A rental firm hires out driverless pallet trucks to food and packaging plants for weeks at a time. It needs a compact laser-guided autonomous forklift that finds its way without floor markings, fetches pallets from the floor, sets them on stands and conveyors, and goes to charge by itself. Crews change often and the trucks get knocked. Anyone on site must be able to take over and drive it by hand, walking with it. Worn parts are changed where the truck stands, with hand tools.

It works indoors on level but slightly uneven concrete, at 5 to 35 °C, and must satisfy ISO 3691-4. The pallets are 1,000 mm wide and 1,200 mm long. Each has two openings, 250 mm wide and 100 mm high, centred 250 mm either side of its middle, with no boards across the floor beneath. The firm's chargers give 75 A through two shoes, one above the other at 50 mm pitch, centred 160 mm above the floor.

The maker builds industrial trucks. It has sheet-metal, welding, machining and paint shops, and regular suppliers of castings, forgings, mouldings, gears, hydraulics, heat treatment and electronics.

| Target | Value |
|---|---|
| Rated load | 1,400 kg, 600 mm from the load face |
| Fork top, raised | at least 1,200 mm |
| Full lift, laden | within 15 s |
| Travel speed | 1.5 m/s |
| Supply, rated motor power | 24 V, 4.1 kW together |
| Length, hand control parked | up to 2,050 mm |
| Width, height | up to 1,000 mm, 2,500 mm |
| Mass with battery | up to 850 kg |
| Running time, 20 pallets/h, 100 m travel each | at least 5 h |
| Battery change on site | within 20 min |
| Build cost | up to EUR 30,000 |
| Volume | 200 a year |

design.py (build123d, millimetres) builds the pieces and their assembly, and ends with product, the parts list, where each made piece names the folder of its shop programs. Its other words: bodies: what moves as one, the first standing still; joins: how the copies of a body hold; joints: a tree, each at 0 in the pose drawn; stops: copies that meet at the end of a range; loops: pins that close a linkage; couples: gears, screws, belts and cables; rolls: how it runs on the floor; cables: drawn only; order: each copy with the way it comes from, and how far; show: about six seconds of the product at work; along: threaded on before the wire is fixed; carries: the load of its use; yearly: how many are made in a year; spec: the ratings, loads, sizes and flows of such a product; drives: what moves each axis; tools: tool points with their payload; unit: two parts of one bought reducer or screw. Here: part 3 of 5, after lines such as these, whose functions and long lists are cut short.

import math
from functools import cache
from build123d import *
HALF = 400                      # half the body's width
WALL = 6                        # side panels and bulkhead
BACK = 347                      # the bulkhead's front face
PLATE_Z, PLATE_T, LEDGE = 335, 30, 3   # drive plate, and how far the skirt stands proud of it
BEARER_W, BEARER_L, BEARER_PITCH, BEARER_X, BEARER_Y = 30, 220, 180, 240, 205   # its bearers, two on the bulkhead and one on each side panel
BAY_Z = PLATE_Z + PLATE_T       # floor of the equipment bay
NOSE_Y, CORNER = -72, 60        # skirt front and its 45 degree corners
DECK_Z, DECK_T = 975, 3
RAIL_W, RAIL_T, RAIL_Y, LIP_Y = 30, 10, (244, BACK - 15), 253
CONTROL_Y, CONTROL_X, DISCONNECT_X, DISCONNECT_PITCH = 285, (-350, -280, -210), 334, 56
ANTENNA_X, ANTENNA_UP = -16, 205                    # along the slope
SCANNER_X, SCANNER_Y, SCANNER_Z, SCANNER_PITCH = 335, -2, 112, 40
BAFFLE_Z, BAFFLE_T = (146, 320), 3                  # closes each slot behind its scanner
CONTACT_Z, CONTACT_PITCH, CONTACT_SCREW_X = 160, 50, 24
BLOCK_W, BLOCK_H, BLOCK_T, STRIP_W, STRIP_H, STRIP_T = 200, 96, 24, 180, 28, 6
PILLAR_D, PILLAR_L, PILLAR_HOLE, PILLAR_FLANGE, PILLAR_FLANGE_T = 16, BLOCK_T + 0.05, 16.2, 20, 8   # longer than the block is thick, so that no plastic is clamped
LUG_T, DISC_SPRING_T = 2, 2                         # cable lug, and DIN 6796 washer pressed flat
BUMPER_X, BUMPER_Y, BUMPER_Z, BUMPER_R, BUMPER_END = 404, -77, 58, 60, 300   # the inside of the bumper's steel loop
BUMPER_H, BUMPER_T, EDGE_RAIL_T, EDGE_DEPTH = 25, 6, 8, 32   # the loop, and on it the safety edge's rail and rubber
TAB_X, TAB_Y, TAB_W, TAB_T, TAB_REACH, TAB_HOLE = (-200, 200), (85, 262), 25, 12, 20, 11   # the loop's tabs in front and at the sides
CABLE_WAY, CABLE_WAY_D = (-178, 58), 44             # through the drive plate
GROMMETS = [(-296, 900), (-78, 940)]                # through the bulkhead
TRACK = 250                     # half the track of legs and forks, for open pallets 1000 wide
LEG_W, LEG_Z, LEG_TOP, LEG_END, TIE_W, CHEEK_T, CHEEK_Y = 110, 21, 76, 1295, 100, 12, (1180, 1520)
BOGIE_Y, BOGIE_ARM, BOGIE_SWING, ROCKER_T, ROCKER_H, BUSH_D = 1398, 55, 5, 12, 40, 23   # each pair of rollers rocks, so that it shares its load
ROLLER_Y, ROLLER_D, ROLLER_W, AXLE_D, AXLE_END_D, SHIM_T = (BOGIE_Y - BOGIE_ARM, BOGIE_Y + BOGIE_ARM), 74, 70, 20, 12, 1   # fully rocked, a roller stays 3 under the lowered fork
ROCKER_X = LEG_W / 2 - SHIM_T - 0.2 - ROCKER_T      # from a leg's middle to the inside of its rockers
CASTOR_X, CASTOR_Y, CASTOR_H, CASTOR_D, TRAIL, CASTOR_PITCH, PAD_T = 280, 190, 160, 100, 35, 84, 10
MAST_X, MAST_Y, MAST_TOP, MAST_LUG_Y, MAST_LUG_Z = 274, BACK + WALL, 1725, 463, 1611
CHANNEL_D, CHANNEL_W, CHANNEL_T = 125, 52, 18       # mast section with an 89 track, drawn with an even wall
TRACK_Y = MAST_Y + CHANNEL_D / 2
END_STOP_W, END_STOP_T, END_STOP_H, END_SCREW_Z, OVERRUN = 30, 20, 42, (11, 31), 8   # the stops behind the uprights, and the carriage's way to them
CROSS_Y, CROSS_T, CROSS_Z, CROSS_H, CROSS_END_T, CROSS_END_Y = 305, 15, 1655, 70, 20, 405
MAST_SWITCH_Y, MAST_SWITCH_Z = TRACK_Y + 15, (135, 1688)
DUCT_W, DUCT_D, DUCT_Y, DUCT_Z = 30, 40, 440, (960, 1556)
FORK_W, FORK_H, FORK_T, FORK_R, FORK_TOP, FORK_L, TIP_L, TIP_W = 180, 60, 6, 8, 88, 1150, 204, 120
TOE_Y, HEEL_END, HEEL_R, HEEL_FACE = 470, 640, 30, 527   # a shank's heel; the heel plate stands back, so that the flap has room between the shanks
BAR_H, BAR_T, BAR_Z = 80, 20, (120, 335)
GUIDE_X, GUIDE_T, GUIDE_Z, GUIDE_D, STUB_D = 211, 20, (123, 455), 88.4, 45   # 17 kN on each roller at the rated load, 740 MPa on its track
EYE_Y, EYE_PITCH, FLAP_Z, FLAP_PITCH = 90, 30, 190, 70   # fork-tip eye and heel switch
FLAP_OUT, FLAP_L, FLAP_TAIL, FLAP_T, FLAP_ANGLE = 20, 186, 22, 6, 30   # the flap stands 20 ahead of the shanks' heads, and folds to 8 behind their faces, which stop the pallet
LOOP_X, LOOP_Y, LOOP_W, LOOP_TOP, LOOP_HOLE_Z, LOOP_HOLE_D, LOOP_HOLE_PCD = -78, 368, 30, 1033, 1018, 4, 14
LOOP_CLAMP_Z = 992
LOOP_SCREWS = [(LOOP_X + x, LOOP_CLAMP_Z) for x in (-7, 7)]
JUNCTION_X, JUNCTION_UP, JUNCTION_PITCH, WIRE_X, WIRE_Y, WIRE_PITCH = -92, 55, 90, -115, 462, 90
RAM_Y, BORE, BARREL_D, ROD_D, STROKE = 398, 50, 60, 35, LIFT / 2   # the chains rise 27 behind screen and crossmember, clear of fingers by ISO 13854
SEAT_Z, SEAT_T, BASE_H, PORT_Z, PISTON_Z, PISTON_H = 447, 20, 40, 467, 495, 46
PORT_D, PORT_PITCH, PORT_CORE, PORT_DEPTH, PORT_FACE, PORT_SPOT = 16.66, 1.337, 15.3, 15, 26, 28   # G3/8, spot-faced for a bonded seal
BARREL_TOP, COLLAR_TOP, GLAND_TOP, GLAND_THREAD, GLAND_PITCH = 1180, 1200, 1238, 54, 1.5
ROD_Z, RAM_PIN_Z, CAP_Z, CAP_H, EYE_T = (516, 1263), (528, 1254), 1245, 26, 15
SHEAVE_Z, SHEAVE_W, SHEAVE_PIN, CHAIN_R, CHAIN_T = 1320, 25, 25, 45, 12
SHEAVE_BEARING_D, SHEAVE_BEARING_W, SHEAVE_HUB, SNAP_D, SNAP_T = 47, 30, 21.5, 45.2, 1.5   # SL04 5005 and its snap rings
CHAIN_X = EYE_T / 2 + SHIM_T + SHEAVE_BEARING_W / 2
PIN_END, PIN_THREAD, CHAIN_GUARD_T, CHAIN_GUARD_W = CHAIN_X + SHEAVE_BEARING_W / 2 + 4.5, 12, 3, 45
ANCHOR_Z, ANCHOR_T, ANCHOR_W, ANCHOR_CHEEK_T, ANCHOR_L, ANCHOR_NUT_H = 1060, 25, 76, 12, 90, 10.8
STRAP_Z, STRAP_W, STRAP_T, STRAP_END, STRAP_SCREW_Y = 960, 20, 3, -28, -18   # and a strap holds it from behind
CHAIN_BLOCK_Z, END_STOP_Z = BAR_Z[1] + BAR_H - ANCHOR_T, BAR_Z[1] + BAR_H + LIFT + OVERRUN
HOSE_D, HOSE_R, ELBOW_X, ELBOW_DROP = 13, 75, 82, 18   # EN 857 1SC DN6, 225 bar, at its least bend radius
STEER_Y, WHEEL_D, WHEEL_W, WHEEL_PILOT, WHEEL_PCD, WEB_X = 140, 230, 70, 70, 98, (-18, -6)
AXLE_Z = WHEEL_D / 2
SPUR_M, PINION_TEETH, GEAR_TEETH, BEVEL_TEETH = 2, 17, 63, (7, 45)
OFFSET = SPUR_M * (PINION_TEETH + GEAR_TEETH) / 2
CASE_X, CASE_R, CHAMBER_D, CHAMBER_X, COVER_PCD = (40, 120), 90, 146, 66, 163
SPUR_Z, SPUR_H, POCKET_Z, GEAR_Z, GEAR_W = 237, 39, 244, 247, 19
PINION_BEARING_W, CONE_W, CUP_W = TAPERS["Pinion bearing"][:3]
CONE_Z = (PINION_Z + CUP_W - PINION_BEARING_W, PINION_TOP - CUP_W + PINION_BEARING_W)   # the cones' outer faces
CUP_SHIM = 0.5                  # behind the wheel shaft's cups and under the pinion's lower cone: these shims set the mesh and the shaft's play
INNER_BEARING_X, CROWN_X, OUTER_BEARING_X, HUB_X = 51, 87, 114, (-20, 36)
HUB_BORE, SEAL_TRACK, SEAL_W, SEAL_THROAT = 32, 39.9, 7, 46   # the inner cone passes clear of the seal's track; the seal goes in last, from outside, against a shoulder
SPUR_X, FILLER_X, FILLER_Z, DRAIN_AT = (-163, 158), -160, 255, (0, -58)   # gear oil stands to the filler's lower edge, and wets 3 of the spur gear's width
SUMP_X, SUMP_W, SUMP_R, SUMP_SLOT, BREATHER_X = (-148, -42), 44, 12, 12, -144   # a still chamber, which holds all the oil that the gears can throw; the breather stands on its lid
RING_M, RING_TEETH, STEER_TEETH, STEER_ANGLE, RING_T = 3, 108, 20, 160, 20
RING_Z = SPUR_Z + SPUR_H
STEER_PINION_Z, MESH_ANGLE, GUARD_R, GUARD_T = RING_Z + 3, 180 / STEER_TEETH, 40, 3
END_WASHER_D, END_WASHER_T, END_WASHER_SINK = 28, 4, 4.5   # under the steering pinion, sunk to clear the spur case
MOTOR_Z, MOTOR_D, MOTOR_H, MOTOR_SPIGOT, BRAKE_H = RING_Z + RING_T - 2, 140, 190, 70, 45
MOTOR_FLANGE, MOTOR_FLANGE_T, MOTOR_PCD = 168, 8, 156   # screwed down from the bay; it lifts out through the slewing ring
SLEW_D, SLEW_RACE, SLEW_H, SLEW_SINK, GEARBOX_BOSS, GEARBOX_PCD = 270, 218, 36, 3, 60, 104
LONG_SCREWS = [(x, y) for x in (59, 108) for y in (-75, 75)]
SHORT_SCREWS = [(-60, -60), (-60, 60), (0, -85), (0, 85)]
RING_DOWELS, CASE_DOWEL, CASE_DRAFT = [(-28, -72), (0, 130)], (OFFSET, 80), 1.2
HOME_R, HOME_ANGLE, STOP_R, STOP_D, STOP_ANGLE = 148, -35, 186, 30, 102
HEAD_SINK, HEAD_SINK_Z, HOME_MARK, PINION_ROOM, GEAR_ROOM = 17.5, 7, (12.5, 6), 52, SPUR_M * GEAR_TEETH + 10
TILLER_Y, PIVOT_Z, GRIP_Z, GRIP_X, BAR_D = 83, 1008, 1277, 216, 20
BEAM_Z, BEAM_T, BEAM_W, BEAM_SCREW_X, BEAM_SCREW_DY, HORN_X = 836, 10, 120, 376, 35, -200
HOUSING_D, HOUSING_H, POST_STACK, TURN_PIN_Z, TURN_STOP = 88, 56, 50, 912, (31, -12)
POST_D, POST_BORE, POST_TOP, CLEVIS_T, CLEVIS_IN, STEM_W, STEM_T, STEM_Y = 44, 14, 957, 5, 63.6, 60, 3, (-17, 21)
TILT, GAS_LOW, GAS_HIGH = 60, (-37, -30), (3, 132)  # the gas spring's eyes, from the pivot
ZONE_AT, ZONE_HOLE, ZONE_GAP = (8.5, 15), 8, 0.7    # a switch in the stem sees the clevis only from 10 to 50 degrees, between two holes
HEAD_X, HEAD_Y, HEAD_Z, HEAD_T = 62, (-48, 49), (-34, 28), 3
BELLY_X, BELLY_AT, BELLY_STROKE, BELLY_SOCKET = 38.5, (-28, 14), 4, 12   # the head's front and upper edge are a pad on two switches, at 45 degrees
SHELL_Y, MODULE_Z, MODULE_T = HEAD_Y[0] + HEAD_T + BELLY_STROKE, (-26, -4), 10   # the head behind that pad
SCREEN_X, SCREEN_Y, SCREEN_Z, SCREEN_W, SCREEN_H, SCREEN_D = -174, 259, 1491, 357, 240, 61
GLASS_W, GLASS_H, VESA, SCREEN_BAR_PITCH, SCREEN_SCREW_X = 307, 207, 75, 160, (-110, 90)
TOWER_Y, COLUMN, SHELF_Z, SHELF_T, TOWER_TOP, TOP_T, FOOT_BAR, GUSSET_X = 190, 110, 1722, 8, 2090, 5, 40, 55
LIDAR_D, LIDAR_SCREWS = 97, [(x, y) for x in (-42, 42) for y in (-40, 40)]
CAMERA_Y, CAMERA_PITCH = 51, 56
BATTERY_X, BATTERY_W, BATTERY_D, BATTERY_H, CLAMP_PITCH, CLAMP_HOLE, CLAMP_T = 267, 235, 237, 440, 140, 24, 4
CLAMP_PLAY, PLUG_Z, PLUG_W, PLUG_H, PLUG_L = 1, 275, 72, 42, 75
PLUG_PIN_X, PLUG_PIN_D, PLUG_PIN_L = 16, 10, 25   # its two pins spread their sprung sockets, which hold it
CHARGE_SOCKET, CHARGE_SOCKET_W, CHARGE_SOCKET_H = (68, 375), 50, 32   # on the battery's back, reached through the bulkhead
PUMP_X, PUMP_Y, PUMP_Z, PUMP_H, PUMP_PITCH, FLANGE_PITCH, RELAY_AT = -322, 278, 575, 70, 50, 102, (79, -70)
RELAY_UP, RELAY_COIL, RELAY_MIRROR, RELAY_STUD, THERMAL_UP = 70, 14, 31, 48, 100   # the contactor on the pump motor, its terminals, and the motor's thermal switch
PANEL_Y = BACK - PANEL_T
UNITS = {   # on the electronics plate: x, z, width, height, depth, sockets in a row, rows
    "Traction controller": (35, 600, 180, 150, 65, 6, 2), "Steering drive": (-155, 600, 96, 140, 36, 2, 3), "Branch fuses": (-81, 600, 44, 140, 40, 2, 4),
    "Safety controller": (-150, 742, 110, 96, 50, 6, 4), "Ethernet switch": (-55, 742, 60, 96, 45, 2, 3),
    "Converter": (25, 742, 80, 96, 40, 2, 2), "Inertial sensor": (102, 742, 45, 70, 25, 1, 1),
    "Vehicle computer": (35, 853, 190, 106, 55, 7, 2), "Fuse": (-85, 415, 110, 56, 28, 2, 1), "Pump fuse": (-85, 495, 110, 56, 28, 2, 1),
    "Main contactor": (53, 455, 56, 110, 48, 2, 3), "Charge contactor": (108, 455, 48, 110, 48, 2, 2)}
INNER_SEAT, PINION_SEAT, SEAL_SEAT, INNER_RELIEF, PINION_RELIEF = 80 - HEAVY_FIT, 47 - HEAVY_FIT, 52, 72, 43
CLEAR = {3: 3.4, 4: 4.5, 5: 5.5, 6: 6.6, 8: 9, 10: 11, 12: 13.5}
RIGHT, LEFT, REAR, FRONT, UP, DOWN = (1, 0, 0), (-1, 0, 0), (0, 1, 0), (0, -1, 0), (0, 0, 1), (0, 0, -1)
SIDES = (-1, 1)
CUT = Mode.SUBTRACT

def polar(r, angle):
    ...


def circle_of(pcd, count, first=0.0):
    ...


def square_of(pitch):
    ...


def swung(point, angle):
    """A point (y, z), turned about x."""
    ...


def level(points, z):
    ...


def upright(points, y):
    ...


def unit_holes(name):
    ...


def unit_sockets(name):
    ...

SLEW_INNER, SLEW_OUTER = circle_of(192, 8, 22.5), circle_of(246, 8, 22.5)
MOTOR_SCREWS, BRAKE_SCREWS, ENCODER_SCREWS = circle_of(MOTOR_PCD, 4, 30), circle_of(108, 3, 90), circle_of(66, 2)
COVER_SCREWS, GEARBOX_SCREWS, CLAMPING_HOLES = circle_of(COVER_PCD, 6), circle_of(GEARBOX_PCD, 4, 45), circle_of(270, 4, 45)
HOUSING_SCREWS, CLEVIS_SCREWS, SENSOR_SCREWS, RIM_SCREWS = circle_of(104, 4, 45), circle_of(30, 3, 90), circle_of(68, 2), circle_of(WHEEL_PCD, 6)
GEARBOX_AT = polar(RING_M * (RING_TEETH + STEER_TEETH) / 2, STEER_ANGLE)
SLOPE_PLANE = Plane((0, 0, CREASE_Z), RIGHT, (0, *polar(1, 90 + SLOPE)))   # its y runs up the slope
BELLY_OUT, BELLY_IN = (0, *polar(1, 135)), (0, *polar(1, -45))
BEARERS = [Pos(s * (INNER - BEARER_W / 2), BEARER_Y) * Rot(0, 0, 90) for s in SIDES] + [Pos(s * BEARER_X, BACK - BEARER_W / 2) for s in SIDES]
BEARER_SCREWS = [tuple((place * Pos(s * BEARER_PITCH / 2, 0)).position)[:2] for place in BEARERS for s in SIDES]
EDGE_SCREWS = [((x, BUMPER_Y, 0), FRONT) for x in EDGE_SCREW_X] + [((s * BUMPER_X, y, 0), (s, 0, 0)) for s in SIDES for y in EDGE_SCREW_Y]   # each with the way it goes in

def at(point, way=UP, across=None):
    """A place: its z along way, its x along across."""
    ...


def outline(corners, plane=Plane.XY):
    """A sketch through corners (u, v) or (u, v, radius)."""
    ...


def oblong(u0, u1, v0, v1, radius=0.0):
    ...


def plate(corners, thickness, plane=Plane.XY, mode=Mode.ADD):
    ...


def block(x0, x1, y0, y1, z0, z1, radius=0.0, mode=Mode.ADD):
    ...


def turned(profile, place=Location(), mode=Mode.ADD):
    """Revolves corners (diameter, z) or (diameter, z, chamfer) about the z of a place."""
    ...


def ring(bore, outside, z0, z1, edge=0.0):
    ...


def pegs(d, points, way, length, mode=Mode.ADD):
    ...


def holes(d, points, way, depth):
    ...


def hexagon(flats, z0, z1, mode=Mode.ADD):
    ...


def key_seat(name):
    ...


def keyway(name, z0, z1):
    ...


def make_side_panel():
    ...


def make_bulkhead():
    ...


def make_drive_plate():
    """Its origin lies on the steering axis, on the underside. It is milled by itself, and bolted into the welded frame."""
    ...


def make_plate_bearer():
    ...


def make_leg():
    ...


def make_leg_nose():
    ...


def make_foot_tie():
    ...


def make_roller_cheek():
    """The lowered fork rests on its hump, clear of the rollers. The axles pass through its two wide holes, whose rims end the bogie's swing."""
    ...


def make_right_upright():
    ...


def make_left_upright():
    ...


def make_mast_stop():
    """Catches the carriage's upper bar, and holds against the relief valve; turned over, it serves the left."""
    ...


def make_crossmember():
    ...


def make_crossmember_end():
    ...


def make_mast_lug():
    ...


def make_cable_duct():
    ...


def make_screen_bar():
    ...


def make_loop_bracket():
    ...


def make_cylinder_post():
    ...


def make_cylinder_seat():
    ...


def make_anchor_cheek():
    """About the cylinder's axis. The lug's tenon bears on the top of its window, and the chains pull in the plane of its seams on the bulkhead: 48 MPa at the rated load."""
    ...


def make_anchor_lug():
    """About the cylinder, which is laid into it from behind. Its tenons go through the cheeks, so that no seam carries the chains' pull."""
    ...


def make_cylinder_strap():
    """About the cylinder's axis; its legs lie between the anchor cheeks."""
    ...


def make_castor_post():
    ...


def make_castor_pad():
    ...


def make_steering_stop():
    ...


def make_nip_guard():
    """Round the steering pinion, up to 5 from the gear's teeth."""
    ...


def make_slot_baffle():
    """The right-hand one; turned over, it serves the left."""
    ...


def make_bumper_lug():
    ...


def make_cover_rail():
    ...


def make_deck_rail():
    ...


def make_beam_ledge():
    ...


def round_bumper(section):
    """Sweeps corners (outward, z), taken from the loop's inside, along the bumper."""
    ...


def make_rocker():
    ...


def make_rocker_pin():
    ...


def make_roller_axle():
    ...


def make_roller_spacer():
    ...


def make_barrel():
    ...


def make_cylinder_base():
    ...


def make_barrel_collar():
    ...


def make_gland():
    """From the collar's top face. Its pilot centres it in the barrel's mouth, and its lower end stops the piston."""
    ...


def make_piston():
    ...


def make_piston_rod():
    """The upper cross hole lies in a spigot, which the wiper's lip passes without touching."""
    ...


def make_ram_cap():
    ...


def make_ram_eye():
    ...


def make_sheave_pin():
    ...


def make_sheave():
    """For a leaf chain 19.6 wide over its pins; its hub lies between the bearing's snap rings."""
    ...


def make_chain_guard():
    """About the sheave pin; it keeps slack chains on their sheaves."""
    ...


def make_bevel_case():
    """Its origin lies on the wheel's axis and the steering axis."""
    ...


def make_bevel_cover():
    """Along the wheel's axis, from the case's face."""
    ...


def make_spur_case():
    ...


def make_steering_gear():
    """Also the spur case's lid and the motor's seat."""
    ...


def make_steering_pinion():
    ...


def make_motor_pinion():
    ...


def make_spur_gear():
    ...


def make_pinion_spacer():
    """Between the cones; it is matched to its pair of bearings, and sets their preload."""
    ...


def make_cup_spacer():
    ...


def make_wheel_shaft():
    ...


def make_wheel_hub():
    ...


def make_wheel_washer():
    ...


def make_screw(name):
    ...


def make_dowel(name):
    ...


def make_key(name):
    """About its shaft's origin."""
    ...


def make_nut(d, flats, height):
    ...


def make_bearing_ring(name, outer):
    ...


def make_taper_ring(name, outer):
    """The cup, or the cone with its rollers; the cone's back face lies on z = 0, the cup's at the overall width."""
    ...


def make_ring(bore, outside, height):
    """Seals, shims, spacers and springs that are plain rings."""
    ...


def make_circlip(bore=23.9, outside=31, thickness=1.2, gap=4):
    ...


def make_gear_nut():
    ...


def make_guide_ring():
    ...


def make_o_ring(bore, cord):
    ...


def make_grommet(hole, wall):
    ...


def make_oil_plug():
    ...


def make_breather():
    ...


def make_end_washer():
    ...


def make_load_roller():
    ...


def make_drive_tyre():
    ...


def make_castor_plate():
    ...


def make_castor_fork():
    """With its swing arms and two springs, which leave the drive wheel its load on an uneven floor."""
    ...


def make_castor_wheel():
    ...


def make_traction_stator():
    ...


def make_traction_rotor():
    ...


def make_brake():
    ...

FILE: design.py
@cache
def make_brake_disc():
    with BuildPart() as p:
        turned([(15, 2), (34, 2), (34, 6), (90, 6), (90, 14), (34, 14), (34, 16), (15, 16)])
    return p.part


def shaft_encoder(bore, *outlets):
    """A hollow-shaft encoder on two ears; its leads leave toward +y."""
    turned([(bore, 0), (56, 0), (56, 24, 1.5), (bore, 24)])
    for s in SIDES:
        block(s * 24, s * 40, -7, 7, 0, 3, 3)
    pegs(10, [(x, 22, 13) for x in outlets], REAR, 14)


@cache
def make_motor_encoder():
    with BuildPart() as p:
        shaft_encoder(10.1, -8, 8)
        holes(CLEAR[4], level(ENCODER_SCREWS, 0), UP, 3)
    return p.part


@cache
def make_tiller_encoder():
    with BuildPart() as p:
        shaft_encoder(25.1, 0)
        holes(CLEAR[4], level(SENSOR_SCREWS, 0), UP, 3)
    return p.part


@cache
def make_bevel_pinion():
    """Drawn to its pitch cone, from the wheel's axis upward."""
    cone, seat = 2 * BEVEL_TEETH[0] / BEVEL_TEETH[1], CONE_Z[0] - CUP_SHIM - AXLE_Z
    gear, nut = CONE_Z[1] - AXLE_Z, GEAR_Z + GEAR_W - AXLE_Z
    with BuildPart() as p:
        turned([(0, 45), (45 * cone, 45), (70 * cone, 70), (70 * cone, 72), (27, 72), (27, seat), (20, seat), (20, gear - 0.2), (18, gear - 0.2),
                (18, nut - 0.3), (15, nut - 0.3), (15, nut + 9, 0.7), (0, nut + 9)])
        key_seat("Gear key")
    return p.part


@cache
def make_crown_wheel():
    """Drawn to its pitch cone, along the wheel's axis."""
    face = lambda r: OFFSET + 0.3 + r * BEVEL_TEETH[0] / BEVEL_TEETH[1]
    with BuildPart() as p:
        turned([(40, CROWN_X), (58, CROWN_X), (58, 96), (90, 96), (90, face(45)), (140, face(70)), (140, 106, 2), (58, 106), (58, OUTER_BEARING_X - 1),
                (44, OUTER_BEARING_X - 1), (44, OUTER_BEARING_X), (40, OUTER_BEARING_X)])
        keyway("Crown key", CROWN_X, OUTER_BEARING_X)
    return p.part


@cache
def make_slewing_inner():
    with BuildPart() as p:
        turned([(172, 0, 1), (SLEW_RACE, 0, 0.5), (SLEW_RACE, 14), (SLEW_RACE + 8, 20), (SLEW_RACE, 26), (SLEW_RACE, SLEW_H), (172, SLEW_H, 1)])
        holes(CLEAR[8], level(SLEW_INNER, 0), UP, SLEW_H)
    return p.part


@cache
def make_slewing_outer():
    top = PLATE_Z + SLEW_SINK - MOTOR_Z
    with BuildPart() as p:
        turned([(SLEW_RACE + 0.2, 7), (SLEW_D, 7, 1), (SLEW_D, top, 0.7), (SLEW_RACE + 0.2, top), (SLEW_RACE + 0.2, 26), (SLEW_RACE + 8.2, 20), (SLEW_RACE + 0.2, 14)])
        holes(10, level(SLEW_OUTER, top), DOWN, 24)
    return p.part


@cache
def make_steering_gearbox():
    """From the drive plate's top."""
    with BuildPart() as p:
        turned([(25.1, -43), (GEARBOX_BOSS, -43, 1), (GEARBOX_BOSS, 0), (80, 0), (80, 90), (0, 90), (0, 20), (40, 20), (40, 9.9), (25.1, 9.9)])
        block(-45, 45, -45, 45, 0, 9.9, 6)
        block(-31, 31, -31, 31, 90, 105, 8)
        holes(25.1, [(0, 0, 0)], UP, 10)
        holes(CLEAR[8], level(GEARBOX_SCREWS, 0), UP, 10)
    return p.part


@cache
def make_steering_shaft():
    shoulder, low = STEER_PINION_Z + 40 - BAY_Z, STEER_PINION_Z + END_WASHER_SINK + 0.3 - BAY_Z
    with BuildPart() as p:
        turned([(0, low), (20, low, 1), (20, shoulder), (25, shoulder), (25, 10), (39, 10), (39, 19.9), (0, 19.9)])
        key_seat("Steering key")
        holes(6, [(0, 0, low)], UP, 16)
    return p.part


@cache
def make_steering_motor():
    with BuildPart() as p:
        block(-30, 30, -30, 30, 0, 95, 8)
        turned([(0, 95), (56, 95), (56, 122, 3), (14, 122), (14, 132), (0, 132)])
    return p.part

@cache
def make_proximity_switch():
    """Its face on z = 0; the angled plug points to +x."""
    with BuildPart() as p:
        turned([(0, 0), (12, 0, 0.5), (12, 74), (11, 74), (11, 88, 2), (0, 88)])
        pegs(7, [(0, 0, 82)], RIGHT, 5.9)
    return p.part


# Bought units: lift

@cache
def make_chain_anchor():
    with BuildPart() as p:
        turned([(0, -ANCHOR_L), (12, -ANCHOR_L, 1), (12, 0), (0, 0)])
        block(-9.5, 9.5, -7, 7, 0, 30, 2)
        for x in (-5, 2):
            block(x, x + 3, -7, 7, 12, 30, mode=CUT)
        pegs(5, [(-9.5, 0, 22)], RIGHT, 19)
    return p.part


@cache
def make_burst_valve():
    """From its threaded end, along z; the hose leaves toward +x."""
    reach = RAM_Y - PORT_FACE + 12 - PUMP_Y
    with BuildPart() as p:
        turned([(0, 0), (PORT_D, 0, 0.7), (PORT_D, 14), (18, 14), (18, reach + 11), (0, reach + 11)])
        hexagon(22, 14, 55)
        pegs(20, [(0, 0, reach)], RIGHT, 35)
        holes(9, [(0, 0, 0)], UP, reach + 4)
        holes(9, [(0, 0, reach)], RIGHT, 35)
    return p.part


@cache
def make_valve_block():
    """With gear pump, check and relief valves; about the power unit's axis."""
    with BuildPart() as p:
        block(-60, 60, -62, BACK - PUMP_Y, 0, PUMP_H, 4)
        pegs(20, [(60, 0, PUMP_H / 2)], RIGHT, 16)
        block(ELBOW_X - 11, ELBOW_X + 11, -11, 11, PUMP_H / 2 - 11, PUMP_H / 2 + 11, 3)   # the hose's elbow looks down
        pegs(16, [(ELBOW_X, 0, PUMP_H / 2)], DOWN, ELBOW_DROP)
        pegs(22, [(30, -62, PUMP_H / 2)], FRONT, 24)
        holes(9, [(ELBOW_X, 0, PUMP_H / 2)], LEFT, 36)
        holes(7, [(ELBOW_X, 0, PUMP_H / 2)], DOWN, ELBOW_DROP)
        holes(10, [(s * PUMP_PITCH / 2, BACK - PUMP_Y, PUMP_H / 2) for s in SIDES], FRONT, 18)
        holes(6, level(square_of(FLANGE_PITCH), 0), UP, 16)
        holes(6, level(square_of(FLANGE_PITCH), PUMP_H), DOWN, 16)
        holes(20, [(-28, -62, PUMP_H / 2)], REAR, 26)
    return p.part


def pump_flange(z):
    block(-59, 59, -59, 59, z, z + 8, 8)
    holes(CLEAR[6], level(square_of(FLANGE_PITCH), z), UP, 8)


@cache
def make_oil_tank():
    with BuildPart() as p:
        turned([(0, -200), (128, -200, 12), (128, -24), (118, -18), (118, 0), (0, 0)])
        pump_flange(-8)
        pegs(30, [(25, -45, -50)], FRONT, 85)   # the filler stands clear of the valves
        pegs(28, [(25, -114, -50)], UP, 42)
        turned([(0, -197), (122, -197, 11), (122, -26), (112, -20), (112, 0), (0, 0)], mode=CUT)
    return p.part


@cache
def make_pump_motor():
    with BuildPart() as p:
        turned([(0, 0), (118, 0), (118, 14), (114, 14), (114, 160), (118, 160), (118, 178, 4), (40, 178), (40, 185, 2), (0, 185)])
        pump_flange(0)
        pegs(10, [(-24, -45, 130)], FRONT, 24)
        pegs(7, [(-24, -45, THERMAL_UP)], FRONT, 24)
    return p.part


@cache
def make_pump_contactor():
    with BuildPart() as p:
        turned([(0, 0), (44, 0, 3), (44, 62, 3), (0, 62)])
        pegs(10, [(0, -15, RELAY_STUD)], FRONT, 17)
        pegs(7, [(0, -15, RELAY_COIL), (0, -15, RELAY_MIRROR)], FRONT, 14)
        block(-22, 8, 0, 32, 10, 52)
        holes(114, [(*polar(-RELAY_AT[0], RELAY_AT[1]), 0)], UP, 62)
    return p.part


@cache
def make_lowering_valve():
    with BuildPart() as p:
        turned([(0, -22), (20, -22, 1), (20, 0), (24, 0), (24, 8), (38, 8, 2), (38, 52, 2), (14, 52), (14, 60), (0, 60)])
        block(-15, 15, 10, 50, 14, 46, 3)   # the current driver, on the coil
    return p.part


@cache
def make_wire_encoder():
    with BuildPart() as p:
        block(-54, 54, -14, 14, 0, 4, 4)
        block(-28, 28, -34, 54, 0, 74, 6)
        pegs(12, [(0, WIRE_Y - MAST_Y - TIE_W / 2 - 15, 74), (0, -24, 74)], UP, 12)
        holes(CLEAR[6], [(s * WIRE_PITCH / 2, 0, 0) for s in SIDES], UP, 4)
    return p.part


@cache
def make_junction_box():
    with BuildPart() as p:
        block(-52, 52, -9, 9, 0, 4, 3)
        block(-35, 35, -20, 20, 0, 46, 4)
        holes(CLEAR[5], [(s * JUNCTION_PITCH / 2, 0, 0) for s in SIDES], UP, 4)
    return p.part


@cache
def make_loop_clamp():
    low, top = LOOP_CLAMP_Z - 12, LOOP_CLAMP_Z + 12
    with BuildPart() as p:
        block(LOOP_X - LOOP_W / 2, LOOP_X + LOOP_W / 2, MAST_Y, LOOP_Y + 9, low, top, 2)
        block(LOOP_X - 11, LOOP_X + 11, LOOP_Y - 5.5, LOOP_Y + 5.5, low, top, 3, CUT)
        holes(5, upright(LOOP_SCREWS, MAST_Y), REAR, 8)
    return p.part


@cache
def make_heel_switch():
    """About the flap's hinge. The flap's tail rests on its face. Its nose stops the flap hanging straight down, further in than a pallet can push it."""
    face, nose = swung((-FLAP_T / 2, FLAP_TAIL), FLAP_ANGLE)[0], (-FLAP_T / 2, -45)
    with BuildPart() as p:
        plate(oblong(-44, 44, -9, 9, 3), 3, Plane.XZ.offset(FLAP_OUT - 3))
        plate([(-FLAP_OUT, -55), (nose[0], -55), nose, (face, -20), (face, 26), (-FLAP_OUT, 26)], 52, Plane.YZ.offset(-26))
        for x in (-26, 20.2):
            plate([(-FLAP_OUT, -9), (9, -9, 8), (9, 9, 8), (-FLAP_OUT, 9)], 5.8, Plane.YZ.offset(x))
        pegs(8, [(-26, 0, 0)], RIGHT, 52)
        holes(CLEAR[5], [(s * FLAP_PITCH / 2, -FLAP_OUT, 0) for s in SIDES], REAR, 3)
    return p.part


@cache
def make_heel_flap():
    """About its hinge, hanging straight down."""
    with BuildPart() as p:
        plate([(-FLAP_T / 2, FLAP_TAIL), (-FLAP_T / 2, -FLAP_L, 2.5), (FLAP_T / 2, -FLAP_L, 2.5), (FLAP_T / 2, FLAP_TAIL)], 40, Plane.YZ.offset(-20))
        pegs(16, [(-20, 0, 0)], RIGHT, 40)
        holes(8.1, [(-20, 0, 0)], RIGHT, 40)
    return p.part


@cache
def make_tip_eye():
    with BuildPart() as p:
        block(-21, 21, -12, 12, -16, 0, 3)
        pegs(12, [(0, 12, -9)], REAR, 3)
        holes(4, [(s * EYE_PITCH / 2, 0, 0) for s in SIDES], DOWN, 9)
    return p.part


# Bought units: sensors, controls and electrics

@cache
def make_scanner():
    with BuildPart() as p:
        block(-30, 30, -30, 30, 0, 48, 6)
        turned([(0, 48), (54, 48), (50, 96, 3), (0, 96)])
        pegs(12, [(0, 30, 24)], REAR, 10)
        holes(5, level(circle_of(SCANNER_PITCH, 2), 0), UP, 10)
    return p.part


@cache
def make_lidar():
    with BuildPart() as p:
        block(-62, 62, -58, 58, 0, 23, 8)
        turned([(0, 23), (LIDAR_D + 6, 23), (LIDAR_D, 29), (LIDAR_D, 77), (0, 77)])
        block(-46, -18, 30, 56, 23, 42, 4)
        holes(5, level(LIDAR_SCREWS, 0), UP, 9)
    return p.part


@cache
def make_lidar_window():
    with BuildPart() as p:
        turned([(0, 0), (LIDAR_D, 0), (LIDAR_D, 51), (0, 51)])
    return p.part


@cache
def make_lidar_cap():
    with BuildPart() as p:
        turned([(0, 0), (LIDAR_D, 0), (LIDAR_D, 3, 1.5), (0, 3)])
    return p.part


@cache
def make_camera():
    with BuildPart() as p:
        block(-41, 41, -25, 25, -55, 0, 3)
        block(-32, 32, -16, 16, -55, -54, 4, CUT)
        pegs(10, [(20, 25, -22)], REAR, 8)
        holes(5, [(s * CAMERA_PITCH / 2, 0, 0) for s in SIDES], DOWN, 10)
    return p.part


@cache
def make_touch_panel():
    """About the middle of the housing's front face."""
    back = SCREEN_D - 3
    with BuildPart() as p:
        plate(oblong(-GLASS_W / 2, GLASS_W / 2, -GLASS_H / 2, GLASS_H / 2, 2), 2, Plane.XZ.offset(-4.2))
        plate(oblong(-GLASS_W / 2 - 10, GLASS_W / 2 + 10, -GLASS_H / 2 - 7, GLASS_H / 2 + 7, 4), 14, Plane.XZ.offset(-18.2))
        plate(oblong(-110, 110, -62, 62, 8), back - 18.2, Plane.XZ.offset(-back))
        holes(4, upright(square_of(VESA), back), FRONT, 10)   # VESA 75
    return p.part


@cache
def make_edge_rail():
    """The safety edge's aluminium rail, with its sliding nuts."""
    with BuildPart() as p:
        round_bumper(oblong(BUMPER_T, BUMPER_T + EDGE_RAIL_T, -BUMPER_H / 2, BUMPER_H / 2))
        for point, way in EDGE_SCREWS:
            holes(5, [point], way, BUMPER_T + EDGE_RAIL_T)
    return p.part


@cache
def make_safety_edge():
    back, h = BUMPER_T + EDGE_RAIL_T, BUMPER_H / 2
    with BuildPart() as p:
        round_bumper([(back, -h), (back + EDGE_DEPTH, -h, h - 0.5), (back + EDGE_DEPTH, h, h - 0.5), (back, h)])
    return p.part


@cache
def make_cable_lug():
    with BuildPart() as p:
        ring(8.4, 18, 0, LUG_T)
        block(6, 14, -5, 5, 0, LUG_T)
        pegs(11, [(11, 0, 5.7)], RIGHT, 17)
    return p.part


def control_shank(d, depth):
    turned([(0, -depth), (d - 2, -depth), (d - 2, -16), (d, -16), (d, 0), (0, 0)])


@cache
def make_stop_button():
    with BuildPart() as p:
        control_shank(22, 45)
        turned([(0, 0), (36, 0), (42, 8), (44, 34), (48, 35), (48, 40, 1.5), (0, 40)])
    return p.part


@cache
def make_signal_lamp():
    with BuildPart() as p:
        control_shank(22, 45)
        turned([(0, 0), (39, 0), (39, 12), (37, 20), (30, 26), (16, 29), (0, 29)])
    return p.part


@cache
def make_key_switch():
    with BuildPart() as p:
        control_shank(22, 45)
        turned([(0, 0), (30, 0), (30, 18, 2), (26, 18), (26, 35, 1), (0, 35)])
        extrude(outline([(-4, 35), (4, 35), (4, 44), (11, 47, 3), (11, 62, 5), (-11, 62, 5), (-11, 47, 3), (-4, 44)], Plane.YZ), 1.2, both=True)
    return p.part


@cache
def make_disconnect():
    """From the deck's underside."""
    with BuildPart() as p:
        block(-38, 38, -24, 24, -72, 0, 5)
        pegs(27, [(0, 0, 0)], UP, 22)
        pegs(12, [(0, 0, 22)], UP, 25)
        pegs(12, [(s * 18, -24, -55) for s in SIDES], FRONT, 8)
        holes(5, [(s * DISCONNECT_PITCH / 2, 0, 0) for s in SIDES], DOWN, 10)
    return p.part


@cache
def make_disconnect_knob():
    with BuildPart() as p:
        turned([(12, 0), (36, 0, 1), (38, 38), (66, 40, 1), (66, 46, 2), (30, 50), (0, 50), (0, 25), (12, 25)])
    return p.part


@cache
def make_antenna():
    with BuildPart() as p:
        turned([(0, -14), (10, -14), (10, 0), (13, 0), (13, 5), (10, 7), (7, 55, 2), (0, 55)])
    return p.part


@cache
def make_horn():
    with BuildPart() as p:
        turned([(0, 10), (8, 10, 0.7), (8, 0), (36, 0), (42, -16), (84, -18), (84, -30, 3), (0, -34)])
    return p.part


@cache
def make_head_button():
    with BuildPart() as p:
        control_shank(16, 18)
        turned([(0, 0), (20, 0), (20, 5, 0.7), (14, 5), (14, 8), (22, 8), (22, 13, 1.5), (0, 13)])
    return p.part


@cache
def make_creep_button():
    with BuildPart() as p:
        control_shank(16, 20)
        block(-16, 16, -10, 10, 0, 9, 3)
        chamfer(p.faces().sort_by(Axis.Z)[-1].edges(), 2)
    return p.part


@cache
def make_belly_switch():
    with BuildPart() as p:
        turned([(0, -16), (12, -16, 0.5), (12, 0), (16, 0), (16, 2, 0.5), (8.1, 2), (8.1, -3), (9.6, -3), (9.6, -12), (0, -12)])
    return p.part


@cache
def make_belly_plunger():
    with BuildPart() as p:
        turned([(0, -7), (9.5, -7), (9.5, -3), (8, -3), (8, BELLY_SOCKET, 0.5), (0, BELLY_SOCKET)])
    return p.part


@cache
def make_tiller_switch():
    """Its sensing face on z = 0."""
    with BuildPart() as p:
        turned([(0, 0), (8, 0, 0.5), (8, 30), (6.5, 30), (6.5, 35, 1), (0, 35)])
    return p.part


@cache
def make_tiller_module():
    with BuildPart() as p:
        block(-28, 28, 0, MODULE_T, *MODULE_Z, 2)
    return p.part


@cache
def make_throttle():
    with BuildPart() as p:
        turned([(BAR_D + 0.1, 0), (54, 0, 2), (54, 12, 2), (46, 13), (44, 24, 3), (BAR_D + 0.1, 24)])
        holes(10, level(circle_of(59, 10, 18), 0), UP, 13)   # flutes for the thumb
        holes(8, level(circle_of(49, 10, 18), 13), UP, 11)
        holes(4, [(0, 0, 17)], RIGHT, 24)
    return p.part


@cache
def make_grip():
    length = GRIP_X - HEAD_X - 26
    with BuildPart() as p:
        turned([(0.97 * BAR_D, 0), (26, 0), (26, length - 6), (20, length - 1.5), (10, length), (0, length), (0, length - 8), (0.97 * BAR_D, length - 8)])
    return p.part


def spring_eye(width):
    pegs(14, [(-width / 2, 0, 0)], RIGHT, width)
    holes(8.06, [(-width / 2, 0, 0)], RIGHT, width)


@cache
def make_gas_cylinder():
    with BuildPart() as p:
        turned([(0, 5), (7, 5), (7, 9), (15, 9, 1.5), (15, 100, 1.5), (6.06, 100), (6.06, 14), (0, 14)])
        spring_eye(8.2)
    return p.part


@cache
def make_gas_rod():
    with BuildPart() as p:
        turned([(0, 5), (10, 5), (10, 16), (6, 16), (6, 95), (0, 95)])
        spring_eye(17.2)
    return p.part


@cache
def make_battery():
    """From the middle of its lower rear edge. Drawn out 220 by its handle, it hangs on its two eyes before it can tip."""
    front, (x, z) = -BATTERY_D, CHARGE_SOCKET
    with BuildPart() as p:
        block(-BATTERY_W / 2, BATTERY_W / 2, front, 0, 0, BATTERY_H, 6)
        for s in SIDES:
            plate([(front / 2 - 22, BATTERY_H), (front / 2 + 22, BATTERY_H), (front / 2 + 14, BATTERY_H + 26, 12), (front / 2 - 14, BATTERY_H + 26, 12)], 8, Plane.YZ.offset(s * 70 - 4))
        holes(16, [(-BATTERY_W / 2, front / 2, BATTERY_H + 11)], RIGHT, BATTERY_W)
        block(-56, 56, front - 44, front, 160, 176, 10)   # handle
        block(-46, 46, front - 34, front, 160, 176, 4, CUT)
        plate(oblong(-PLUG_W / 2 - 4, PLUG_W / 2 + 4, PLUG_Z - PLUG_H / 2 - 4, PLUG_Z + PLUG_H / 2 + 4, 8), 30, Plane.XZ.offset(-front))   # the plug's shroud
        plate(oblong(-PLUG_W / 2, PLUG_W / 2, PLUG_Z - PLUG_H / 2, PLUG_Z + PLUG_H / 2, 4), 30, Plane.XZ.offset(-front), CUT)
        holes(PLUG_PIN_D - 0.04, [(s * PLUG_PIN_X, front, PLUG_Z) for s in SIDES], REAR, PLUG_PIN_L + 1)
        plate(oblong(x - CHARGE_SOCKET_W / 2, x + CHARGE_SOCKET_W / 2, z - CHARGE_SOCKET_H / 2, z + CHARGE_SOCKET_H / 2, 4), 10, Plane.XZ.offset(-10))   # with its lid shut
        holes(6, [(s * CLAMP_PITCH / 2, front, CLAMP_HOLE) for s in SIDES], REAR, 12)
    return p.part


@cache
def make_battery_plug():
    """From the floor of its shroud; the cables leave upward."""
    with BuildPart() as p:
        plate(oblong(0.3 - PLUG_W / 2, PLUG_W / 2 - 0.3, 0.3 - PLUG_H / 2, PLUG_H / 2 - 0.3, 4), PLUG_L, Plane.XZ)
        chamfer(p.faces().filter_by(Axis.Y).edges(), 1)
        for s in SIDES:
            turned([(0, 0), (PLUG_PIN_D, 0), (PLUG_PIN_D, PLUG_PIN_L, 1), (0, PLUG_PIN_L)], at((s * PLUG_PIN_X, 0, 0), REAR))
    return p.part


@cache
def make_unit(name):
    """A cased unit on a flange, with its sockets in front."""
    _, _, w, h, depth, *_ = UNITS[name]
    with BuildPart() as p:
        block(-w / 2, w / 2, -h / 2, h / 2, 0, 5, 3)
        block(-w / 2, w / 2, 11 - h / 2, h / 2 - 11, 5, depth, 4)
        chamfer(p.faces().sort_by(Axis.Z)[-1].edges(), 1.5)
        pegs(13, level(unit_sockets(name), depth), UP, 8)
        holes(CLEAR[4], level(unit_holes(name), 0), UP, 5)
    return p.part


# Places

STEER = Pos(0, STEER_Y, 0)
AXLE = STEER * at((0, 0, AXLE_Z), RIGHT)
COUNTER = STEER * Pos(OFFSET, 0, 0)
GEARBOX = STEER * Pos(*GEARBOX_AT, 0) * Rot(0, 0, STEER_ANGLE)
STEER_PINION = GEARBOX * Rot(0, 0, MESH_ANGLE)
RAM = Pos(0, RAM_Y, 0)
POST = Pos(0, TILLER_Y, BEAM_Z + BEAM_T)
PIVOT = Pos(0, TILLER_Y, PIVOT_Z)
HEAD = Pos(0, TILLER_Y, GRIP_Z)
SCREEN = Pos(SCREEN_X, SCREEN_Y, SCREEN_Z)
TOWER = Pos(0, TOWER_Y, 0)
PUMP = Pos(PUMP_X, PUMP_Y, PUMP_Z)
ANTENNA = Location(SLOPE_PLANE) * Pos(ANTENNA_X, ANTENNA_UP, 0)
TURNED = {-1: Rot(0, 0, 180), 1: Rot(0, 0, 0)}      # a left-hand copy is the right-hand one turned round,
OVER = {-1: Rot(0, 180, 0), 1: Rot(0, 0, 0)}        # or turned over
FORKS = [s * TRACK for s in SIDES]
BOGIES = [(x, BOGIE_Y, ROLLER_D / 2) for x in FORKS]
ROLLERS = [(x, y, ROLLER_D / 2) for x in FORKS for y in ROLLER_Y]
FLAPS = [(x, HEEL_FACE + FLAP_OUT, FORK_TOP + FLAP_Z) for x in FORKS]
GUIDES = [at((s * GUIDE_X, TRACK_Y, z), (s, 0, 0)) for s in SIDES for z in GUIDE_Z]
CASTORS = [Pos(s * CASTOR_X, CASTOR_Y, CASTOR_H) for s in SIDES]
TABS = [Pos(s * (BUMPER_X - TAB_REACH), y, BUMPER_Z + TAB_T / 2) * TURNED[s] for y in TAB_Y for s in SIDES]
TABS += [Pos(x, BUMPER_Y + TAB_REACH, BUMPER_Z + TAB_T / 2) * Rot(0, 0, -90) for x in TAB_X]
SCANNERS = [Pos(s * SCANNER_X, SCANNER_Y, SCANNER_Z) * Rot(0, 0, s * 45) for s in SIDES]
CONTACTS = [(x * CONTACT_SCREW_X, CONTACT_Z + z * CONTACT_PITCH / 2) for x in SIDES for z in SIDES]
LUG_Y = NOSE_Y - BLOCK_T + PILLAR_L + PILLAR_FLANGE_T
CONTACT_SEATS = [at(p, REAR) for p in upright(CONTACTS[:2], LUG_Y + LUG_T) + upright(CONTACTS[2:], LUG_Y)]
DEAD_ANCHORS = [RAM * Pos(s * CHAIN_X, -CHAIN_R, ANCHOR_Z) for s in SIDES]
LIVE_ANCHORS = [RAM * Pos(s * CHAIN_X, CHAIN_R, CHAIN_BLOCK_Z) for s in SIDES]
SHEAVES = [RAM * at((s * CHAIN_X, 0, SHEAVE_Z), (s, 0, 0)) for s in SIDES]
JUNCTION_Z = BAR_Z[1] + JUNCTION_UP
PINION_BEARINGS = [COUNTER * at((0, 0, z), way) for z, way in zip(CONE_Z, (UP, DOWN))]
INNER_BEARING, OUTER_BEARING = AXLE * at((0, 0, INNER_BEARING_X + 19.75), DOWN), AXLE * Pos(0, 0, OUTER_BEARING_X)
POST_BEARINGS = [POST * Pos(0, 0, z) for z in (0, POST_STACK - 12)]
BATTERY = Pos(BATTERY_X, BACK, BAY_Z)
CLAMPS = [BATTERY * Pos(0, -BATTERY_D, 0), BATTERY * Pos(0, 0, BATTERY_H + CLAMP_PLAY)]
BELLIES = [HEAD * at((s * BELLY_X, *BELLY_AT), BELLY_OUT) for s in SIDES]
ZONE_SWITCH = PIVOT * at((CLEVIS_IN / 2 - ZONE_GAP, *ZONE_AT), LEFT, UP)
GAS_EYES = [(0, TILLER_Y + y, PIVOT_Z + z) for y, z in (GAS_LOW, GAS_HIGH)]
GAS_WAY = tuple((Vector(GAS_EYES[1]) - Vector(GAS_EYES[0])).normalized())
SWITCHES = [   # steering home, mast bottom and top; then how far along each its lock nut sits
    (STEER * at((*polar(HOME_R, HOME_ANGLE), RING_Z + RING_T + 2), UP, REAR), BAY_Z - RING_Z - RING_T - 2),
    *[(at((CHANNEL_T - MAST_X - 0.5, MAST_SWITCH_Y, z), LEFT, way), CHANNEL_T - 0.5) for z, way in zip(MAST_SWITCH_Z, (UP, FRONT))]]


def screws(name, points, way=UP, frame=Location()):
    """Screws whose heads look along way."""
    return [frame * at(point, way) * make_screw(name) for point in points]


def on_panel(name):
    return at((UNITS[name][0], PANEL_Y, UNITS[name][1]), FRONT)


if __name__ == "__main__":
    assembly = Compound(children=[
        Pos(0, BACK, 0) * make_bulkhead(),  # Bulkhead-1
        *[Pos(s * (HALF - WALL / 2), 0, 0) * make_side_panel() for s in SIDES],  # Side panel
        *[Pos(0, 0, PLATE_Z) * place * make_plate_bearer() for place in BEARERS],  # Plate bearer
        STEER * Pos(0, 0, PLATE_Z) * make_drive_plate(),  # Drive plate-1
        *screws("Bearer screw", level(BEARER_SCREWS, PLATE_Z - BEARER_W), DOWN),  # Bearer screw
        *[Pos(x, MAST_Y, LEG_Z) * make_leg() for x in FORKS],  # Leg
        *[Pos(x, CHEEK_Y[1], LEG_TOP - 5) * make_leg_nose() for x in FORKS],  # Leg nose
        *[Pos(x + s * (LEG_W + CHEEK_T) / 2, 0, 0) * make_roller_cheek() for x in FORKS for s in SIDES],  # Roller cheek
        Pos(0, MAST_Y, LEG_Z) * make_foot_tie(),  # Foot tie-1
        Pos(-MAST_X, TRACK_Y, LEG_TOP) * TURNED[-1] * make_left_upright(),  # Left upright-1
        Pos(MAST_X, TRACK_Y, LEG_TOP) * make_right_upright(),  # Right upright-1
        Pos(0, CROSS_Y, CROSS_Z) * make_crossmember(),  # Crossmember-1
        *[Pos(s * (MAST_X + CROSS_END_T / 2), CROSS_Y + CROSS_T, CROSS_Z) * make_crossmember_end() for s in SIDES],  # Crossmember end
        Pos(-MAST_X, MAST_LUG_Y, MAST_LUG_Z) * make_mast_lug(),  # Mast lug-1
        Pos(-MAST_X - DUCT_W / 2, DUCT_Y, DUCT_Z[0]) * make_cable_duct(),  # Cable duct-1
        Pos(CHANNEL_W / 2 - MAST_X, SCREEN_Y + SCREEN_D, SCREEN_Z) * make_screen_bar(),  # Screen bar-1
        Pos(0, BACK, 0) * make_loop_bracket(),  # Loop bracket-1
        RAM * Pos(0, 0, LEG_TOP) * make_cylinder_post(),  # Cylinder post-1
        RAM * Pos(0, 0, SEAT_Z - SEAT_T) * make_cylinder_seat(),  # Cylinder seat-1
        *[RAM * Pos(s * (ANCHOR_W + ANCHOR_CHEEK_T) / 2, 0, 0) * make_anchor_cheek() for s in SIDES],  # Anchor cheek
        RAM * Pos(0, 0, ANCHOR_Z) * make_anchor_lug(),  # Anchor lug-1
        *[place * Pos(0, 0, PAD_T) * make_castor_post() for place in CASTORS],  # Castor post
        *[place * make_castor_pad() for place in CASTORS],  # Castor pad
        *[STEER * Pos(*polar(STOP_R, 90 + s * STOP_ANGLE), PLATE_Z) * make_steering_stop() for s in SIDES],  # Steering stop
        GEARBOX * Pos(0, 0, STEER_PINION_Z) * make_nip_guard(),  # Nip guard-1
        *[Pos(0, 0, sum(BAFFLE_Z) / 2) * OVER[s] * make_slot_baffle() for s in SIDES],  # Slot baffle
        *[place * make_bumper_lug() for place in TABS],  # Bumper lug
        Pos(0, RAIL_Y[0], DECK_Z) * make_cover_rail(),  # Cover rail-1
        Pos(0, RAIL_Y[1], DECK_Z) * make_deck_rail(),  # Deck rail-1
        *[Pos(s * BEAM_SCREW_X, TILLER_Y, BEAM_Z) * TURNED[s] * make_beam_ledge() for s in SIDES],  # Beam ledge
        *[Pos(s * MAST_X, MAST_Y + CHANNEL_D, END_STOP_Z + END_STOP_H / 2) * OVER[s] * make_mast_stop() for s in SIDES],  # Mast stop
        *screws("End screw", [(s * (MAST_X - CHANNEL_T / 2), MAST_Y + CHANNEL_D + END_STOP_T, END_STOP_Z + z) for s in SIDES for z in END_SCREW_Z], REAR),  # End screw
        *[at((x, BACK, z), REAR) * make_grommet(36, WALL) for x, z in GROMMETS],  # Grommet
        Pos(*CABLE_WAY, PLATE_Z) * make_grommet(CABLE_WAY_D, PLATE_T),  # Plate grommet-1
        Location() * make_loop_clamp(),  # Loop clamp-1
        *screws("Loop screw", upright(LOOP_SCREWS, BACK), FRONT),  # Loop screw

        *[Pos(x + s * (ROCKER_X + ROCKER_T / 2), y, z) * make_rocker() for x, y, z in BOGIES for s in SIDES],  # Rocker
        *[at(p, (s, 0, 0)) * Pos(0, 0, ROCKER_X) * make_ring(AXLE_D + 0.04, BUSH_D, ROCKER_T) for p in BOGIES for s in SIDES],  # Rocker bush
        *[at(p, (s, 0, 0)) * Pos(0, 0, LEG_W / 2 - SHIM_T) * make_ring(AXLE_D + 0.1, 28, SHIM_T) for p in BOGIES for s in SIDES],  # Roller shim
        *[at(p, RIGHT) * make_rocker_pin() for p in BOGIES],  # Rocker pin
        *screws("Rocker screw", [(x + s * (LEG_W + CHEEK_T) / 2, y, z + AXLE_D / 2 + 25) for x, y, z in BOGIES for s in SIDES]),  # Rocker screw
        *[at(p, RIGHT) * make_load_roller() for p in ROLLERS],  # Load roller
        *[at(p, (s, 0, 0)) * Pos(0, 0, ROLLER_W / 2 - 14) * make_bearing_ring("Roller bearing", True) for p in ROLLERS for s in SIDES],  # Roller bearing outer
        *[at(p, (s, 0, 0)) * Pos(0, 0, ROLLER_W / 2 - 14) * make_bearing_ring("Roller bearing", False) for p in ROLLERS for s in SIDES],  # Roller bearing inner
        *[at(p, (s, 0, 0)) * Pos(0, 0, ROLLER_W / 2) * make_roller_spacer() for p in ROLLERS for s in SIDES],  # Roller spacer
        *[at(p, RIGHT) * make_roller_axle() for p in ROLLERS],  # Roller axle
        *screws("Axle screw", [(x + s * (ROCKER_X + ROCKER_T / 2), y, z + AXLE_D / 2 + 10) for x, y, z in ROLLERS for s in SIDES]),  # Axle screw
        *[place * make_castor_plate() for place in CASTORS],  # Castor plate
        *[place * make_castor_fork() for place in CASTORS],  # Castor fork
        *[place * at((0, TRAIL, CASTOR_D / 2 - CASTOR_H), RIGHT) * make_castor_wheel() for place in CASTORS],  # Castor wheel
        *[c for place in CASTORS for c in screws("Castor screw", level(square_of(CASTOR_PITCH), -6), DOWN, place)],  # Castor screw

        STEER * Pos(0, 0, AXLE_Z) * make_bevel_case(),  # Bevel case-1
        AXLE * Pos(0, 0, CASE_X[1]) * make_bevel_cover(),  # Bevel cover-1
        AXLE * Pos(0, 0, CASE_X[1] - 4) * make_o_ring(140, 3),  # Cover seal-1
        *screws("Cover screw", level(COVER_SCREWS, CASE_X[1] + 10), UP, AXLE),  # Cover screw

        AXLE * Pos(*DRAIN_AT, CASE_X[1] + 10) * make_oil_plug(),  # Oil plug-1
        STEER * at((FILLER_X, 0, FILLER_Z), LEFT) * make_oil_plug(),  # Oil plug-2
        STEER * Pos(BREATHER_X, 0, RING_Z + RING_T) * make_breather(),  # Breather-1
        AXLE * make_wheel_shaft(),  # Wheel shaft-1
        AXLE * Pos(0, 0, CASE_X[0]) * make_ring(SEAL_TRACK - 0.4, SEAL_SEAT, SEAL_W),  # Shaft seal-1
        INNER_BEARING * make_taper_ring("Inner wheel bearing", True),  # Inner wheel bearing outer-1
        INNER_BEARING * make_taper_ring("Inner wheel bearing", False),  # Inner wheel bearing inner-1
        OUTER_BEARING * make_taper_ring("Outer wheel bearing", True),  # Outer wheel bearing outer-1
        OUTER_BEARING * make_taper_ring("Outer wheel bearing", False),  # Outer wheel bearing inner-1
        AXLE * Pos(0, 0, INNER_BEARING_X - CUP_SHIM) * make_ring(63, 79.8, CUP_SHIM),  # Inner shim-1
        AXLE * Pos(0, 0, OUTER_BEARING_X + 17.25) * make_ring(50, 61.8, CUP_SHIM),  # Outer shim-1
        AXLE * make_crown_wheel(),  # Crown wheel-1
        AXLE * make_key("Crown key"),  # Crown key-1
        AXLE * make_wheel_hub(),  # Wheel hub-1
        AXLE * make_drive_tyre(),  # Drive tyre-1
        *screws("Rim screw", level(RIM_SCREWS, WEB_X[0]), DOWN, AXLE),  # Rim screw
        AXLE * make_key("Wheel key"),  # Wheel key-1
        AXLE * Pos(0, 0, HUB_X[0] - 8) * make_wheel_washer(),  # Wheel washer-1
        *screws("Wheel screw", [(0, 0, HUB_X[0] - 8)], DOWN, AXLE),  # Wheel screw
        COUNTER * Pos(0, 0, AXLE_Z) * make_bevel_pinion(),  # Bevel pinion-1
        *[place * make_taper_ring("Pinion bearing", True) for place in PINION_BEARINGS],  # Pinion bearing outer
        *[place * make_taper_ring("Pinion bearing", False) for place in PINION_BEARINGS],  # Pinion bearing inner
        PINION_BEARINGS[0] * Pos(0, 0, -CUP_SHIM) * make_ring(20.1, 28, CUP_SHIM),  # Pinion shim-1
        PINION_BEARINGS[0] * Pos(0, 0, CONE_W) * make_pinion_spacer(),  # Pinion spacer-1
        PINION_BEARINGS[0] * Pos(0, 0, PINION_BEARING_W) * make_cup_spacer(),  # Cup spacer-1
        COUNTER * Pos(0, 0, GEAR_Z) * make_spur_gear(),  # Spur gear-1
        COUNTER * Pos(0, 0, AXLE_Z) * make_key("Gear key"),  # Gear key-1
        COUNTER * Pos(0, 0, GEAR_Z + GEAR_W) * make_gear_nut(),  # Gear nut-1
        STEER * Pos(0, 0, SPUR_Z) * make_spur_case(),  # Spur case-1
        *[STEER * Pos(*p, z - 10) * make_dowel("Case dowel") for p, z in ((CASE_DOWEL, SPUR_Z), *[(p, RING_Z) for p in RING_DOWELS])],  # Case dowel
        STEER * Pos(0, 0, RING_Z) * make_steering_gear(),  # Steering gear-1
        *screws("Case screw", level(LONG_SCREWS, RING_Z + HEAD_SINK_Z), UP, STEER),  # Case screw
        *screws("Lid screw", level(SHORT_SCREWS, RING_Z + HEAD_SINK_Z), UP, STEER),  # Lid screw
        STEER * Pos(0, 0, MOTOR_Z) * make_traction_stator(),  # Traction stator-1
        STEER * Pos(0, 0, MOTOR_Z) * make_traction_rotor(),  # Traction rotor-1
        *screws("Motor screw", level(MOTOR_SCREWS, MOTOR_Z + MOTOR_FLANGE_T), UP, STEER),  # Motor screw
        STEER * Pos(0, 0, GEAR_Z - 1) * make_motor_pinion(),  # Motor pinion-1
        STEER * Pos(0, 0, MOTOR_Z) * make_key("Motor key"),  # Motor key-1
        STEER * Pos(0, 0, MOTOR_Z + MOTOR_H) * make_brake(),  # Brake-1
        STEER * Pos(0, 0, MOTOR_Z + MOTOR_H) * make_brake_disc(),  # Brake disc-1
        *screws("Brake screw", level(BRAKE_SCREWS, MOTOR_Z + MOTOR_H + BRAKE_H), UP, STEER),  # Brake screw
        STEER * Pos(0, 0, MOTOR_Z + MOTOR_H + BRAKE_H) * TURNED[-1] * make_motor_encoder(),  # Motor encoder-1
        *screws("Encoder screw", level(ENCODER_SCREWS, MOTOR_Z + MOTOR_H + BRAKE_H + 3), UP, STEER),  # Encoder screw
        STEER * Pos(0, 0, MOTOR_Z) * make_slewing_inner(),  # Slewing ring inner-1
        STEER * Pos(0, 0, MOTOR_Z) * make_slewing_outer(),  # Slewing ring outer-1
        *screws("Race screw", level(SLEW_INNER, MOTOR_Z + SLEW_H), UP, STEER),  # Race screw
        *screws("Slew screw", level(SLEW_OUTER, BAY_Z), UP, STEER),  # Slew screw
        GEARBOX * Pos(0, 0, BAY_Z) * make_steering_gearbox(),  # Steering gearbox-1
        GEARBOX * Pos(0, 0, BAY_Z + 105) * make_steering_motor(),  # Steering motor-1
        STEER_PINION * Pos(0, 0, BAY_Z) * make_steering_shaft(),  # Steering shaft-1
        *screws("Gearbox screw", level(GEARBOX_SCREWS, BAY_Z + 9.9), UP, GEARBOX),  # Gearbox screw
        STEER_PINION * Pos(0, 0, STEER_PINION_Z) * make_steering_pinion(),  # Steering pinion-1
        STEER_PINION * Pos(0, 0, BAY_Z) * make_key("Steering key"),  # Steering key-1
        STEER_PINION * Pos(0, 0, STEER_PINION_Z + END_WASHER_SINK - END_WASHER_T) * make_end_washer(),  # End washer-1
        *screws("Pinion screw", [(0, 0, STEER_PINION_Z + END_WASHER_SINK - END_WASHER_T)], DOWN, STEER_PINION),  # Pinion screw
        *[place * make_proximity_switch() for place, _ in SWITCHES],  # Proximity switch
        *[place * Pos(0, 0, up) * make_nut(12, 18, 6) for place, up in SWITCHES],  # Switch nut

        RAM * Pos(0, 0, SEAT_Z) * make_cylinder_base(),  # Cylinder base-1
        RAM * Pos(0, 0, SEAT_Z + BASE_H) * make_barrel(),  # Barrel-1
        RAM * Pos(0, 0, BARREL_TOP) * make_barrel_collar(),  # Barrel collar-1
        *screws("Seat screw", [(39.95, RAM_Y, SEAT_Z - SEAT_T / 2)], RIGHT),  # Seat screw
        RAM * Pos(0, 0, STRAP_Z) * make_cylinder_strap(),  # Cylinder strap-1
        *[c for s in SIDES for c in screws("Strap screw", [(s * (ANCHOR_W / 2 + ANCHOR_CHEEK_T), STRAP_SCREW_Y, STRAP_Z)], (s, 0, 0), RAM)],  # Strap screw
        RAM * Pos(0, 0, COLLAR_TOP) * make_gland(),  # Gland-1
        RAM * Pos(0, 0, GLAND_TOP - 7) * make_ring(ROD_D, 45, 7),  # Wiper-1
        RAM * Pos(0, 0, PISTON_Z) * make_piston(),  # Piston-1
        RAM * Pos(0, 0, PISTON_Z + 5.2) * make_ring(42, BORE + 1.3, 6),  # Piston seal-1
        RAM * Pos(0, 0, PISTON_Z + 15.05) * make_guide_ring(),  # Guide ring-1
        RAM * Pos(0, 0, ROD_Z[0]) * make_piston_rod(),  # Piston rod-1
        *[RAM * at((0, -22.5, z), REAR) * make_dowel("Ram pin") for z in RAM_PIN_Z],  # Ram pin
        RAM * Pos(0, 0, CAP_Z) * make_ram_cap(),  # Ram cap-1
        RAM * Pos(0, 0, SHEAVE_Z) * make_ram_eye(),  # Ram eye-1
        RAM * at((0, 0, SHEAVE_Z), RIGHT) * make_sheave_pin(),  # Sheave pin-1
        *[place * Pos(0, 0, -SHEAVE_BEARING_W / 2 - SHIM_T) * make_ring(SHEAVE_PIN + 0.1, 35, SHIM_T) for place in SHEAVES],  # Sheave spacer
        *[place * make_sheave() for place in SHEAVES],  # Sheave
        *[place * Pos(0, 0, -SHEAVE_BEARING_W / 2) * make_bearing_ring("Sheave bearing", True) for place in SHEAVES],  # Sheave bearing outer
        *[place * Pos(0, 0, -SHEAVE_BEARING_W / 2) * make_bearing_ring("Sheave bearing", False) for place in SHEAVES],  # Sheave bearing inner
        *[place * Pos(0, 0, z) * make_circlip(SNAP_D, 51, SNAP_T) for place in SHEAVES for z in (-SHEAVE_HUB / 2 - SNAP_T, SHEAVE_HUB / 2)],  # Snap ring
        *[place * make_circlip() for place in [s * Pos(0, 0, SHEAVE_BEARING_W / 2) for s in SHEAVES] + [POST * Pos(0, 0, -1.2)]],  # Circlip
        RAM * Pos(0, 0, SHEAVE_Z) * make_chain_guard(),  # Chain guard-1
        *[c for s in SIDES for c in screws("Guard screw", [(s * (PIN_END + CHAIN_GUARD_T), RAM_Y, SHEAVE_Z)], (s, 0, 0))],  # Guard screw
        *[place * Pos(0, 0, ANCHOR_T) * make_chain_anchor() for place in DEAD_ANCHORS],  # Chain anchor
